**Background**

Wet benches, chemical cabinets and pure-water loops in chip plants are piped in fluoropolymer tube. Fitters need a straight union that joins two tubes in line and can be opened again for service. The union hangs in the line, carried only by its tubes, often in a crowded cabinet with acid fumes.

**Goals**

- Join two PFA tubes, 12.7 mm outside with a 1.57 mm wall.
- Hold 10 bar at 24 °C, 6 bar at 90 °C and 3 bar at 150 °C, and 1.5 times the cold pressure as proof.
- Keep the bore within 0.3 mm of the tube's, with no liquid standing more than 2 mm outside the bore wall.
- Seal at 1.5 N·m or less. A careless 3.5 N·m must not strip or crack anything.
- Allow retightening after the first hot run.

**Constraints**

- Media: ultrapure water, HF, HCl, H2SO4, H2O2, NH4OH and IPA, from 5 to 150 °C. Nothing may corrode in their fumes or shed metal into the liquid.
- Wetted surfaces of Ra 0.4 µm or better.
- In use, no more than 105 mm long and 32 mm in diameter. Mass no more than 85 g.
- Fitters carry inch spanners in sixteenth steps. They also have heated mandrels, which may be used. These widen the last 10 to 12 mm of a tube to 13.5 mm inside, including a taper of 40° to the axis back to the tube's bore.
- Volume: 50,000 unions a year.
- Manufactured cost: 5 dollars or less, packed clean.

# The design

**What the joint has to hold**

The tube's bore is 12.7 − 2 × 1.57 = 9.56 mm. At 15 bar proof, pressure over the tube's full section pulls with 1.5 MPa × 127 mm² = 190 N. The joint must hold that pull and keep a sealing squeeze in soft plastic up to 150 °C. Creep will take some of the squeeze, so there must be travel left for retightening.

**Widened tube or gripped tube**

A gripping ring on a plain tube saves the heating step. At a friction of 0.2 it needs 190 / 0.2 = 950 N of radial grip. Under a ring 5 mm long that is 4.8 MPa, and 4.8 × 12.7 / (2 × 1.57) = 19 MPa of hoop stress in the tube. PFA yields near 14 MPa, so the tube would need support inside. Even a 1 mm insert cuts the bore to 7.6 mm, and the brief allows only 0.3 mm of change. A welded joint seals well but cannot be undone.

I use the fitters' mandrels. The widened end, or cuff, goes over a nose on the body, and a nut clamps its taper. The nose supports the tube from inside without narrowing the bore. The cuff is wider than the nut's hole, so pull is held by shape. The layout is one symmetrical body and two equal nuts.

A gland screwed into the body would also work, but the nose would then stand in a deep ring-shaped well, where the fitter cannot see how far the cuff has gone on. With an outside nut the nose is in plain view.

**One plastic throughout**

Metal is out because of fumes and contamination. PTFE resists everything listed but cannot be injection moulded. PVDF is stiffer, but 150 °C leaves it no margin and hot alkalis attack it. Both pieces are natural PFA. It creeps, so the walls are heavy and the torque has an upper limit.

**Sealing close to the bore**

The nose is 13.5 mm across and 13.8 mm long. A cuff 10 to 12 mm long therefore ends 2.2 to 4.2 mm short of the shoulder and cannot bottom there. The tip is a 40° cone down to 10.2 mm, leaving a 0.25 mm land at the bore. A 1.5 mm radius blends the cone into the nose.

The nut's seat is a parallel cone from 15.5 to 13.1 mm. It lies further out than the nose's cone because the tube wall sits between them. Stretching thins that wall to about 1.19 mm, since the section keeps its area. The squeeze then starts at about 11.0 mm diameter under a full wall and 11.5 mm under a thinned one, at most 0.9 mm outside the bore wall. The seat is rounded 0.5 mm into the tube hole so that it does not notch the tube.

**The thread that clears the cuff**

A cuff that keeps its full wall is 13.5 + 2 × 1.57 = 16.6 mm outside, and the nut's thread must pass over it. A 3/4-20 UNEF thread has a minor diameter of 17.7 mm and clears it. The next size down, 11/16-24, has 16.3 mm and does not. A coarse 3/4-10 also comes to 16.3 mm.

The fine pitch of 1.27 mm gives a lead angle of 1.3°. Friction of 0.12 corresponds to almost 7°, so the nut stays where it is set.

**Torque, squeeze and reserve**

At friction 0.2, the pitch, thread and seat add up to a torque arm of 0.2 + 2.1 + 2.2 = 4.5 mm. The least torque, 1.24 N·m, gives 275 N. With friction at 0.28 it still gives about 200 N. Pressure reaching the outer edge of the cone, 12.8 mm, pushes with 129 mm² × 1.5 MPa = 193 N at proof.

The upper limit is 1.8 N·m, or 400 N. The nose's section is 69 mm², so it carries 5.8 MPa, against a yield stress near 14 MPa. The tip is squeezed inward harder, by an estimated 5 to 14 MPa still to be tested, so I allow no more torque. Friction of 0.12 would raise thrust and stresses by about 60%, at worst taking the tip to 22 MPa, past yield. Unless a closer sum clears it, the upper torque must come down or the tip grow thicker.

The seat meets a tube wall t when the nut stands t / sin 40° − 0.15 mm off the hexagon: 2.3 mm for a full wall and 1.7 mm for a thinned one. Tightening uses an estimated 0.5 mm at most, which leaves about 1.2 mm for retightening. At the 2.3 mm position 8.5 mm of full thread is engaged, or 6.7 turns.

Without a tube, the nut's lip stops on the hexagon while the seat is still 0.25 mm of travel short of the nose. The sealing faces are therefore safe in the bag.

**Fingers and spanners**

Eighteen grooves in the nut's 28.6 mm barrel leave ribs for wet fingers. A barrel filling the allowed 32 mm would add about 8.5 g a nut and bring the union to 90 g, over the limit.

The nut's hexagon is for a 15/16 in spanner. Its 27.5 mm corners stay inside the barrel, while those of a 1 in hexagon would not. The body takes a 7/8 in spanner. At 13/16 in, only 0.8 mm would remain between neck and flats, too little for a coring pocket and its rim. A sleeve stands 3.5 mm beyond the nut's hexagon and guides the tube, so that sideways bending is taken away from the seal.

**Moulding instead of cutting**

Cut from round rod, the body needs about 77 g of resin and each nut 54 g, 185 g in all for a 73 g product. PFA is costly, so the 5 dollar aim decides for injection moulding, and 150,000 pieces a year carry two tools. Polished nickel-alloy tools also give the wetted faces Ra 0.25 µm without a cut.

The body's tool parts across the middle of the hexagon. At each end a bush with a core pin unscrews, forming thread, nose and half the bore. No parting line crosses a nose or thread. The bore opens from 9.5 mm in the middle to 9.7 mm at the tips, only 0.16° a side, so the turning pins must be well polished.

The nut's tool parts on the plain band. A spindle unscrews from inside while the ribs stop the nut from turning. The grooves therefore run out at the mouth, and the outside faces that need it have 0.6° of draft.

Solid, the body's hexagon would be 8.1 mm from bore to corner and prone to voids. Six pockets, 3.5 mm deep, core each end face under the nuts' lips. The nut's hexagon has six pockets 4 mm deep.

**Bought parts and assembly**

Nothing is bought but resin and bags.

1. Trim the gates, gauge the threads and holes, and inspect the cones and the middle of the bore.
2. Wash, rinse in ultrapure water and dry.
3. Run a nut on each end, dry and finger tight.
4. Double-bag.

The fitter unscrews a nut, passes the tube through it, widens the tube's end, pushes it over the nose and tightens.

**Check against the brief**

- Tube: met at 12.7 mm. The hole is 12.9 ± 0.09 mm at its narrowest, so a tube more than 0.1 mm oversize may bind. The buyer has yet to give the tube's tolerance; if it is wider, the hole must grow.
- Pressure: to be tested. I rate the union at 10 bar at 24 °C, 6.9 at 93 °C and 3.45 at 150 °C. At 10 bar the nose's hoop stress is 1.0 × (6.75² + 4.85²) / (6.75² − 4.85²) = 3.1 MPa. A cold rating of 13.1 bar would put proof at 19.65 bar, which pushes with 253 N. The least torque covers that at friction 0.2 but not at 0.28. A joint that lifts can spray acid, so the cold rating is held to 10 bar, where proof pushes with 193 N against about 200 N at friction 0.28. That margin is thin and the friction assumed, so proof must be tested at the least torque. More torque would not earn the higher rating, as 253 N × 6.2 mm = 1.6 N·m exceeds the 1.5 N·m allowed for sealing. Creep of the squeeze when hot is also open.
- Bore: met in the body, 0.06 mm under to 0.14 mm over the tube's, plus a tolerance of ±0.075 mm.
- Standing liquid: met by geometry, 0.9 mm at most. A groove about 0.4 mm wide remains at each tip.
- Sealing torque: 1.24 N·m by calculation, to be tested.
- Careless torque: to be tested. At 4 N·m and friction 0.2 the thrust is 885 N and the threads see 885 / (π × 18.2 × 8.5 / 2) = 3.6 MPa in shear. The flare and tip take a set. At friction 0.12 the thrust is about 1,430 N, and the nose yields too, at 21 MPa. A spanner may also bring the webs in the body's hexagon to yield. The strains in nose and webs must be worked out before release, and the webs thickened or the nose's root rounded further if they could crack. Tube and bore leave the nose no room to thicken.
- Retightening: about 1.2 mm of travel left, an estimate to be tested.
- Media, fumes and metal: met by using PFA alone.
- Wetted finish: met, Ra 0.25 µm specified.
- Size: met, 92 mm long with both nuts at first contact, and 28.6 mm in diameter.
- Mass: met, 73 g.
- Spanners: widths met, 7/8 and 15/16 in. The body's spanner must be no thicker than about 9 mm, the room left between the nuts once retightening has used up their travel. Whether the fitters' are that thin must still be asked; if they are not, the body's hexagon must grow longer.
- Volume and cost: the tools suit 50,000 unions. Cost is not worked out, and resin, moulding, tools and clean packing must be priced against the 5 dollars before release; moulding to shape, one nut for both ends and no bought parts serve it.

Three weak spots in moulding stay open. The nut is 5.5 mm thick at its band and about 7 mm from hole to corner beneath the hexagon's pockets, so it needs a large gate and a long hold, and deeper coring if trial pieces show voids. The blades for the body's pockets are only 0.6 mm thick at their thinnest; their bending under the melt must be worked out, and the pockets widened if it is too much. The core pins meet in the wetted bore, where flash must be looked for, and the pins refitted if it shows.

design.py (build123d, millimetres) builds the pieces and their assembly, and ends with product, the parts list, where each made piece names the folder of its shop programs. Its other words: bodies: what moves as one, the first standing still; joints: a tree, each at 0 in the pose drawn; stops: copies that meet at the end of a range; order: each copy with the way it comes from, and how far; show: about six seconds of the product at work; stands: false if it is held, hung or bolted down; comes_out: pulls right out; yearly: how many are made in a year; spec: the ratings, loads, sizes and flows of such a product; tolerances: datums, sizes and fits that matter, by piece.

FILE: design.py
"""Straight PFA flare union for 1/2 in tube: one body and two like nuts, as sold.

Each nut clamps the user's flared tube on a nose of the body and then stands 1 to 2 mm
off the hexagon. Without a tube it runs home on the hexagon and stays clear of the nose.
"""
from math import radians, tan

from build123d import *


DRAFT = 0.6  # on flats and pockets, and on the nut's ribs, sleeve and bores
SLOPE = tan(radians(DRAFT))
THREAD_D, PITCH = 19.05, 1.27  # 3/4-20 UNEF-2A and 2B, drawn plain at its nominal size
LEAD_IN = 0.8  # chamfer at the start of each thread
FLARE_ANGLE = 40  # of the nose's tip and the nut's seat, from the axis; the flare lies between them
POCKET_R = 0.4

# Body
BODY_AF, BODY_HEX_L, BODY_EDGE_R = 22.2, 9.2, 0.4  # 7/8 in spanner
BODY_POCKET_DEPTH, BODY_RIM, BODY_WEB = 3.5, 0.9, 2.4  # coring against voids, under the nuts
NECK_L, COLLAR_L = 16.4, 3.5  # threaded, but for a plain collar at the hexagon
NOSE_D, NOSE_L, NOSE_ROOT_R = 13.5, 13.8, 0.8  # takes a 1/2 in flare
TIP_D, TIP_R = 10.2, 1.5  # the sealing cone starts close to the bore and is rounded into the nose
BORE_D, BORE_END_D = 9.5, 9.7  # in the middle and at the tips; continues the bore of 1/2 x 0.062 in tube

# Nut; lengths count from its mouth
NUT_L = 39.1
LIP_D, LIP_L = 26.4, 1.5
BARREL_D, BARREL_L, SHOULDER_R = 28.6, 26.1, 2
GROOVES, GROOVE_W, GROOVE_ROOT_D, GROOVE_END = 18, 3.1, 26.8, 22.1
NUT_AF, NUT_HEX_L = 23.8, 9.5  # 15/16 in spanner
POCKET_DEPTH, POCKET_WALL = 4, 1.3
SLEEVE_D = 16.1
HOLE_D = 12.9  # 1/2 in tube, with room for its tolerance and the mould's
MOUTH_D, MOUTH_L = 19.6, 4  # clears the body's collar
NUT_THREAD_END = 19
CHAMBER_D, CHAMBER_R = 17.5, 0.6  # room for the tube's cuff
CLAMP_D, CLAMP_R = 15.5, 0.5  # the conical seat, rounded into the tube hole so that it does not notch
NOSE_GAP = 0.15  # along the axis, between the two cones with the empty nut home

SEAT = BODY_HEX_L / 2
THREAD_START = SEAT + COLLAR_L
NECK_END = SEAT + NECK_L
TIP = NECK_END + NOSE_L
FLARE_TAPER = 2 * tan(radians(FLARE_ANGLE))
TIP_L = (NOSE_D - TIP_D) / FLARE_TAPER
CHAMBER_END = NECK_L + NOSE_L + NOSE_GAP - (CLAMP_D - TIP_D) / FLARE_TAPER
THROAT_D = HOLE_D + 2 * SLOPE * (NUT_L - CHAMBER_END - (CLAMP_D - HOLE_D) / FLARE_TAPER)
CLAMP_END = CHAMBER_END + (CLAMP_D - THROAT_D) / FLARE_TAPER
BAND_END = BARREL_L - SHOULDER_R
BAND_MIDDLE = (GROOVE_END + BAND_END) / 2
HEX_END = BARREL_L + NUT_HEX_L
AXIS_Z = BARREL_D / 2
UNSCREW = round(360 * NECK_L / PITCH)


def hexagon_pocket(top, depth, across_flats, hub_d, rim, web):
    """One of the six pockets that lie round a hub in a hexagon's end face and leave a web to each corner."""
    face = Plane.XY.offset(top)
    with BuildPart() as pocket:
        with BuildSketch(face) as outline:
            RegularPolygon(across_flats / 2 - rim, 6, major_radius=False)
            Circle(hub_d / 2, mode=Mode.SUBTRACT)
            with PolarLocations(0, 3):
                Rectangle(2 * across_flats, web, mode=Mode.SUBTRACT)
            fillet(outline.vertices(), POCKET_R)
        extrude(outline.sketch.faces()[0], -depth)
        draft(pocket.faces().filter_by(Plane.XY, reverse=True), face, -DRAFT)
    return pocket.part


def make_body():
    nose_r, thread_r = NOSE_D / 2, THREAD_D / 2
    root, crown = (nose_r, NECK_END), (nose_r, TIP - TIP_L)
    with BuildPart() as body:
        # Half of the hexagon, cored like the nut's
        with BuildSketch():
            RegularPolygon(BODY_AF / 2, 6, major_radius=False)
        extrude(amount=SEAT, taper=DRAFT)
        fillet(body.edges().group_by(Axis.Z)[-1], BODY_EDGE_R)
        with PolarLocations(0, 6):
            add(hexagon_pocket(SEAT, BODY_POCKET_DEPTH, BODY_AF, THREAD_D, BODY_RIM, BODY_WEB), mode=Mode.SUBTRACT)
        # Threaded neck, nose and sealing cone
        with BuildSketch(Plane.XZ) as end:
            Polygon((0, SEAT), (thread_r, SEAT), (thread_r, NECK_END - LEAD_IN), (thread_r - LEAD_IN, NECK_END),
                    root, crown, (TIP_D / 2, TIP), (0, TIP), align=None)
            fillet(end.vertices().sort_by_distance(root)[0], NOSE_ROOT_R)
            fillet(end.vertices().sort_by_distance(crown)[0], TIP_R)
        revolve(axis=Axis.Z)
        # Bore, and the other end
        with Locations((0, 0, TIP / 2)):
            Cone(BORE_D / 2, BORE_END_D / 2, TIP, mode=Mode.SUBTRACT)
        mirror(about=Plane.XY)
    return body.part


def make_nut():
    barrel_r, thread_r = BARREL_D / 2, THREAD_D / 2
    chamber_r = CHAMBER_D / 2 + (CHAMBER_END - NUT_THREAD_END) * SLOPE
    band, shoulder = (barrel_r, BAND_END), (barrel_r - SHOULDER_R, BARREL_L)
    corner, edge = (CHAMBER_D / 2, CHAMBER_END), (THROAT_D / 2, CLAMP_END)
    with BuildPart() as nut:
        # Lip, barrel and rounded shoulder
        with BuildSketch(Plane.XZ):
            with BuildLine():
                Polyline(shoulder, (0, BARREL_L), (0, 0), (LIP_D / 2, 0), (LIP_D / 2 + LIP_L * SLOPE, LIP_L),
                         (barrel_r - (BAND_MIDDLE - LIP_L) * SLOPE, LIP_L), (barrel_r, BAND_MIDDLE), band)
                RadiusArc(shoulder, band, SHOULDER_R)
            make_face()
        revolve(axis=Axis.Z)
        # Grooves between the finger ribs
        with BuildSketch():
            with PolarLocations(barrel_r, GROOVES):
                Rectangle(GROOVE_W, GROOVE_W)
            Circle(GROOVE_ROOT_D / 2, mode=Mode.SUBTRACT)
        extrude(amount=GROOVE_END, taper=DRAFT, mode=Mode.SUBTRACT)
        # Hexagon and its pockets
        with BuildSketch(Plane.XY.offset(BAND_END)):
            RegularPolygon(NUT_AF / 2 + SHOULDER_R * SLOPE, 6, major_radius=False)
        extrude(amount=HEX_END - BAND_END, taper=DRAFT)
        with PolarLocations(0, 6):
            add(hexagon_pocket(HEX_END, POCKET_DEPTH, NUT_AF, SLEEVE_D, POCKET_WALL, POCKET_WALL), mode=Mode.SUBTRACT)
        # Sleeve, which keeps the tube's bending away from the seal
        with BuildSketch(Plane.XY.offset(HEX_END)):
            Circle(SLEEVE_D / 2)
        extrude(amount=NUT_L - HEX_END, taper=DRAFT)
        # Mouth, thread, cuff chamber, conical seat and tube hole
        with BuildSketch(Plane.XZ) as inside:
            Polygon((0, 0), (MOUTH_D / 2 + MOUTH_L * SLOPE, 0), (MOUTH_D / 2, MOUTH_L), (thread_r, MOUTH_L + LEAD_IN),
                    (thread_r, NUT_THREAD_END), (chamber_r, NUT_THREAD_END + LEAD_IN), corner,
                    (CLAMP_D / 2, CHAMBER_END), edge, (HOLE_D / 2, NUT_L), (0, NUT_L), align=None)
            fillet(inside.vertices().sort_by_distance(corner)[0], CHAMBER_R)
            fillet(inside.vertices().sort_by_distance(edge)[0], CLAMP_R)
        revolve(axis=Axis.Z, mode=Mode.SUBTRACT)
    return nut.part


def thread(male, start, end):
    return {"male": male, "d": THREAD_D, "pitch": PITCH, "from": [0, 0, start], "to": [0, 0, end]}


BODY_THREADS = [thread(True, way * THREAD_START, way * NECK_END) for way in (-1, 1)]
NUT_THREADS = [thread(False, MOUTH_L, NUT_THREAD_END)]
ENDS = [("left nut", "Nut-1", -1), ("right nut", "Nut-2", 1)]
BAR, CELSIUS = 10, [5, 150]  # the full pressure holds up to 24 C, and is derated above
DERATING = [{"celsius": c, "bar": bar} for c, bar in ((24, BAR), (93, 6.9), (121, 5.2), (CELSIUS[1], 3.45))]
TORQUE = {"least": 1.24, "most": 1.8}  # N m, to tighten a nut on its flare
HAND_TORQUE = 4  # N m, a firm hand: an overload that threads and walls must still bear
WETTED_RA, CLAMP_RA = 0.25, 0.8  # microns, as moulded

if __name__ == "__main__":
    body, nut = make_body(), make_nut()
    assembly = Compound(children=[
        Location((0, 0, AXIS_Z), (0, 90, 0)) * body,  # Body-1
        Location((-SEAT, 0, AXIS_Z), (0, -90, 90)) * nut,  # Nut-1
        Location((SEAT, 0, AXIS_Z), (0, 90, -90)) * nut,  # Nut-2
    ])

product = {
    "name": "PFA flare tube union, 1/2 in",
    "yearly": 50000,
    "pieces": {  # both are uncoloured PFA, milky and translucent
        "Body": {"folder": "body", "material": "PFA", "finish": "#c8c8ca plastic", "threads": BODY_THREADS},
        "Nut": {"folder": "nut", "material": "PFA", "finish": "white plastic", "threads": NUT_THREADS},
    },
    "bodies": {"body": ["Body-1"], **{name: [copy] for name, copy, _ in ENDS}},
    # Thread friction keeps each nut set; the range runs from home until the nut is off its thread.
    "joints": [{"name": name, "type": "screw", "on": "body", "moves": name, "at": [way * SEAT, 0, AXIS_Z],
                "axis": [way, 0, 0], "pitch": PITCH, "range": [0, UNSCREW], "comes_out": True}
               for name, _, way in ENDS],
    # The stops of the empty union; in use each nut stops on its tube's flare a turn or more earlier
    "stops": [{"joint": name, "at": 0, "between": [copy, "Body-1"]} for name, copy, _ in ENDS],
    "order": [{"put": ["Body-1"]},
              *[{"put": [copy], "from": [way, 0, 0], "travel": TIP} for _, copy, way in ENDS]],
    "show": [{"move": {name: angle}, "seconds": 1.5} for angle in (UNSCREW, 0) for name, _, _ in ENDS],
    "stands": False,  # it hangs in the line, carried by the two tubes
    "tolerances": {  # the wetted bore, the noses and their tips, and the tube hole, which ends the nut's seat
        "Body": {"datums": [[BODY_AF / 2, 0, SEAT], [THREAD_D / 2, 0, (THREAD_START + NECK_END) / 2]],
                 "features": [{"at": [(BORE_D + BORE_END_D) / 4, 0, TIP / 2], "size": "JS12", "ra": WETTED_RA},
                              *[{"at": [0, 0, way * (TIP - NOSE_L / 2)], "d": NOSE_D, "size": "h12", "ra": WETTED_RA}
                                for _, _, way in ENDS],
                              *[{"at": [(BORE_END_D + TIP_D) / 4, 0, way * TIP], "place": 0.15, "ra": WETTED_RA}
                                for _, _, way in ENDS]]},
        "Nut": {"datums": [[(LIP_D + MOUTH_D) / 4, 0, 0], [THREAD_D / 2, 0, (MOUTH_L + NUT_THREAD_END) / 2]],
                "features": [{"at": [0, 0, (CLAMP_END + NUT_L) / 2], "d": (THROAT_D + HOLE_D) / 2, "size": "JS12",
                              "position": 0.2, "ra": CLAMP_RA}]},
    },
    "spec": {
        "size": [2 * (SEAT + NUT_L), BARREL_D, BARREL_D],
        "grams": 73,
        "bar": BAR,
        "most_bar_at": DERATING,
        "tighten_newton_metres": TORQUE,
        "range_c": CELSIUS,
        "celsius": CELSIUS,
        "use": "wet",
        "wetted": ["Body-1"],
        "sealing_cones": {"nose_ra": WETTED_RA, "nut_ra": CLAMP_RA, "run_out_to_thread": 0.1},
        "meets": ["ultrapure water", "HF", "HCl", "H2SO4", "H2O2", "NH4OH", "IPA"],
        "mates": [*[["Body-1", "flare nose 1/2", [way * TIP, 0, AXIS_Z], [way, 0, 0]] for _, _, way in ENDS],
                  *[[copy, "hole for tube 12.7", [way * (SEAT + NUT_L), 0, AXIS_Z], [way, 0, 0]]
                    for _, copy, way in ENDS]],
        # From nose to nose; the path runs on in the user's tubes, whose flares are the seals
        "flows": [{"of": "ultrapure water", "bar": BAR, "bore": BORE_D,
                   "in": [1 - TIP, 0, AXIS_Z], "out": [TIP - 1, 0, AXIS_Z]}],
        "loads": [{"in": "Body-1", "bar": BAR}, *[{"joint": name, "newton_metres": HAND_TORQUE} for name, _, _ in ENDS]],
    },
}
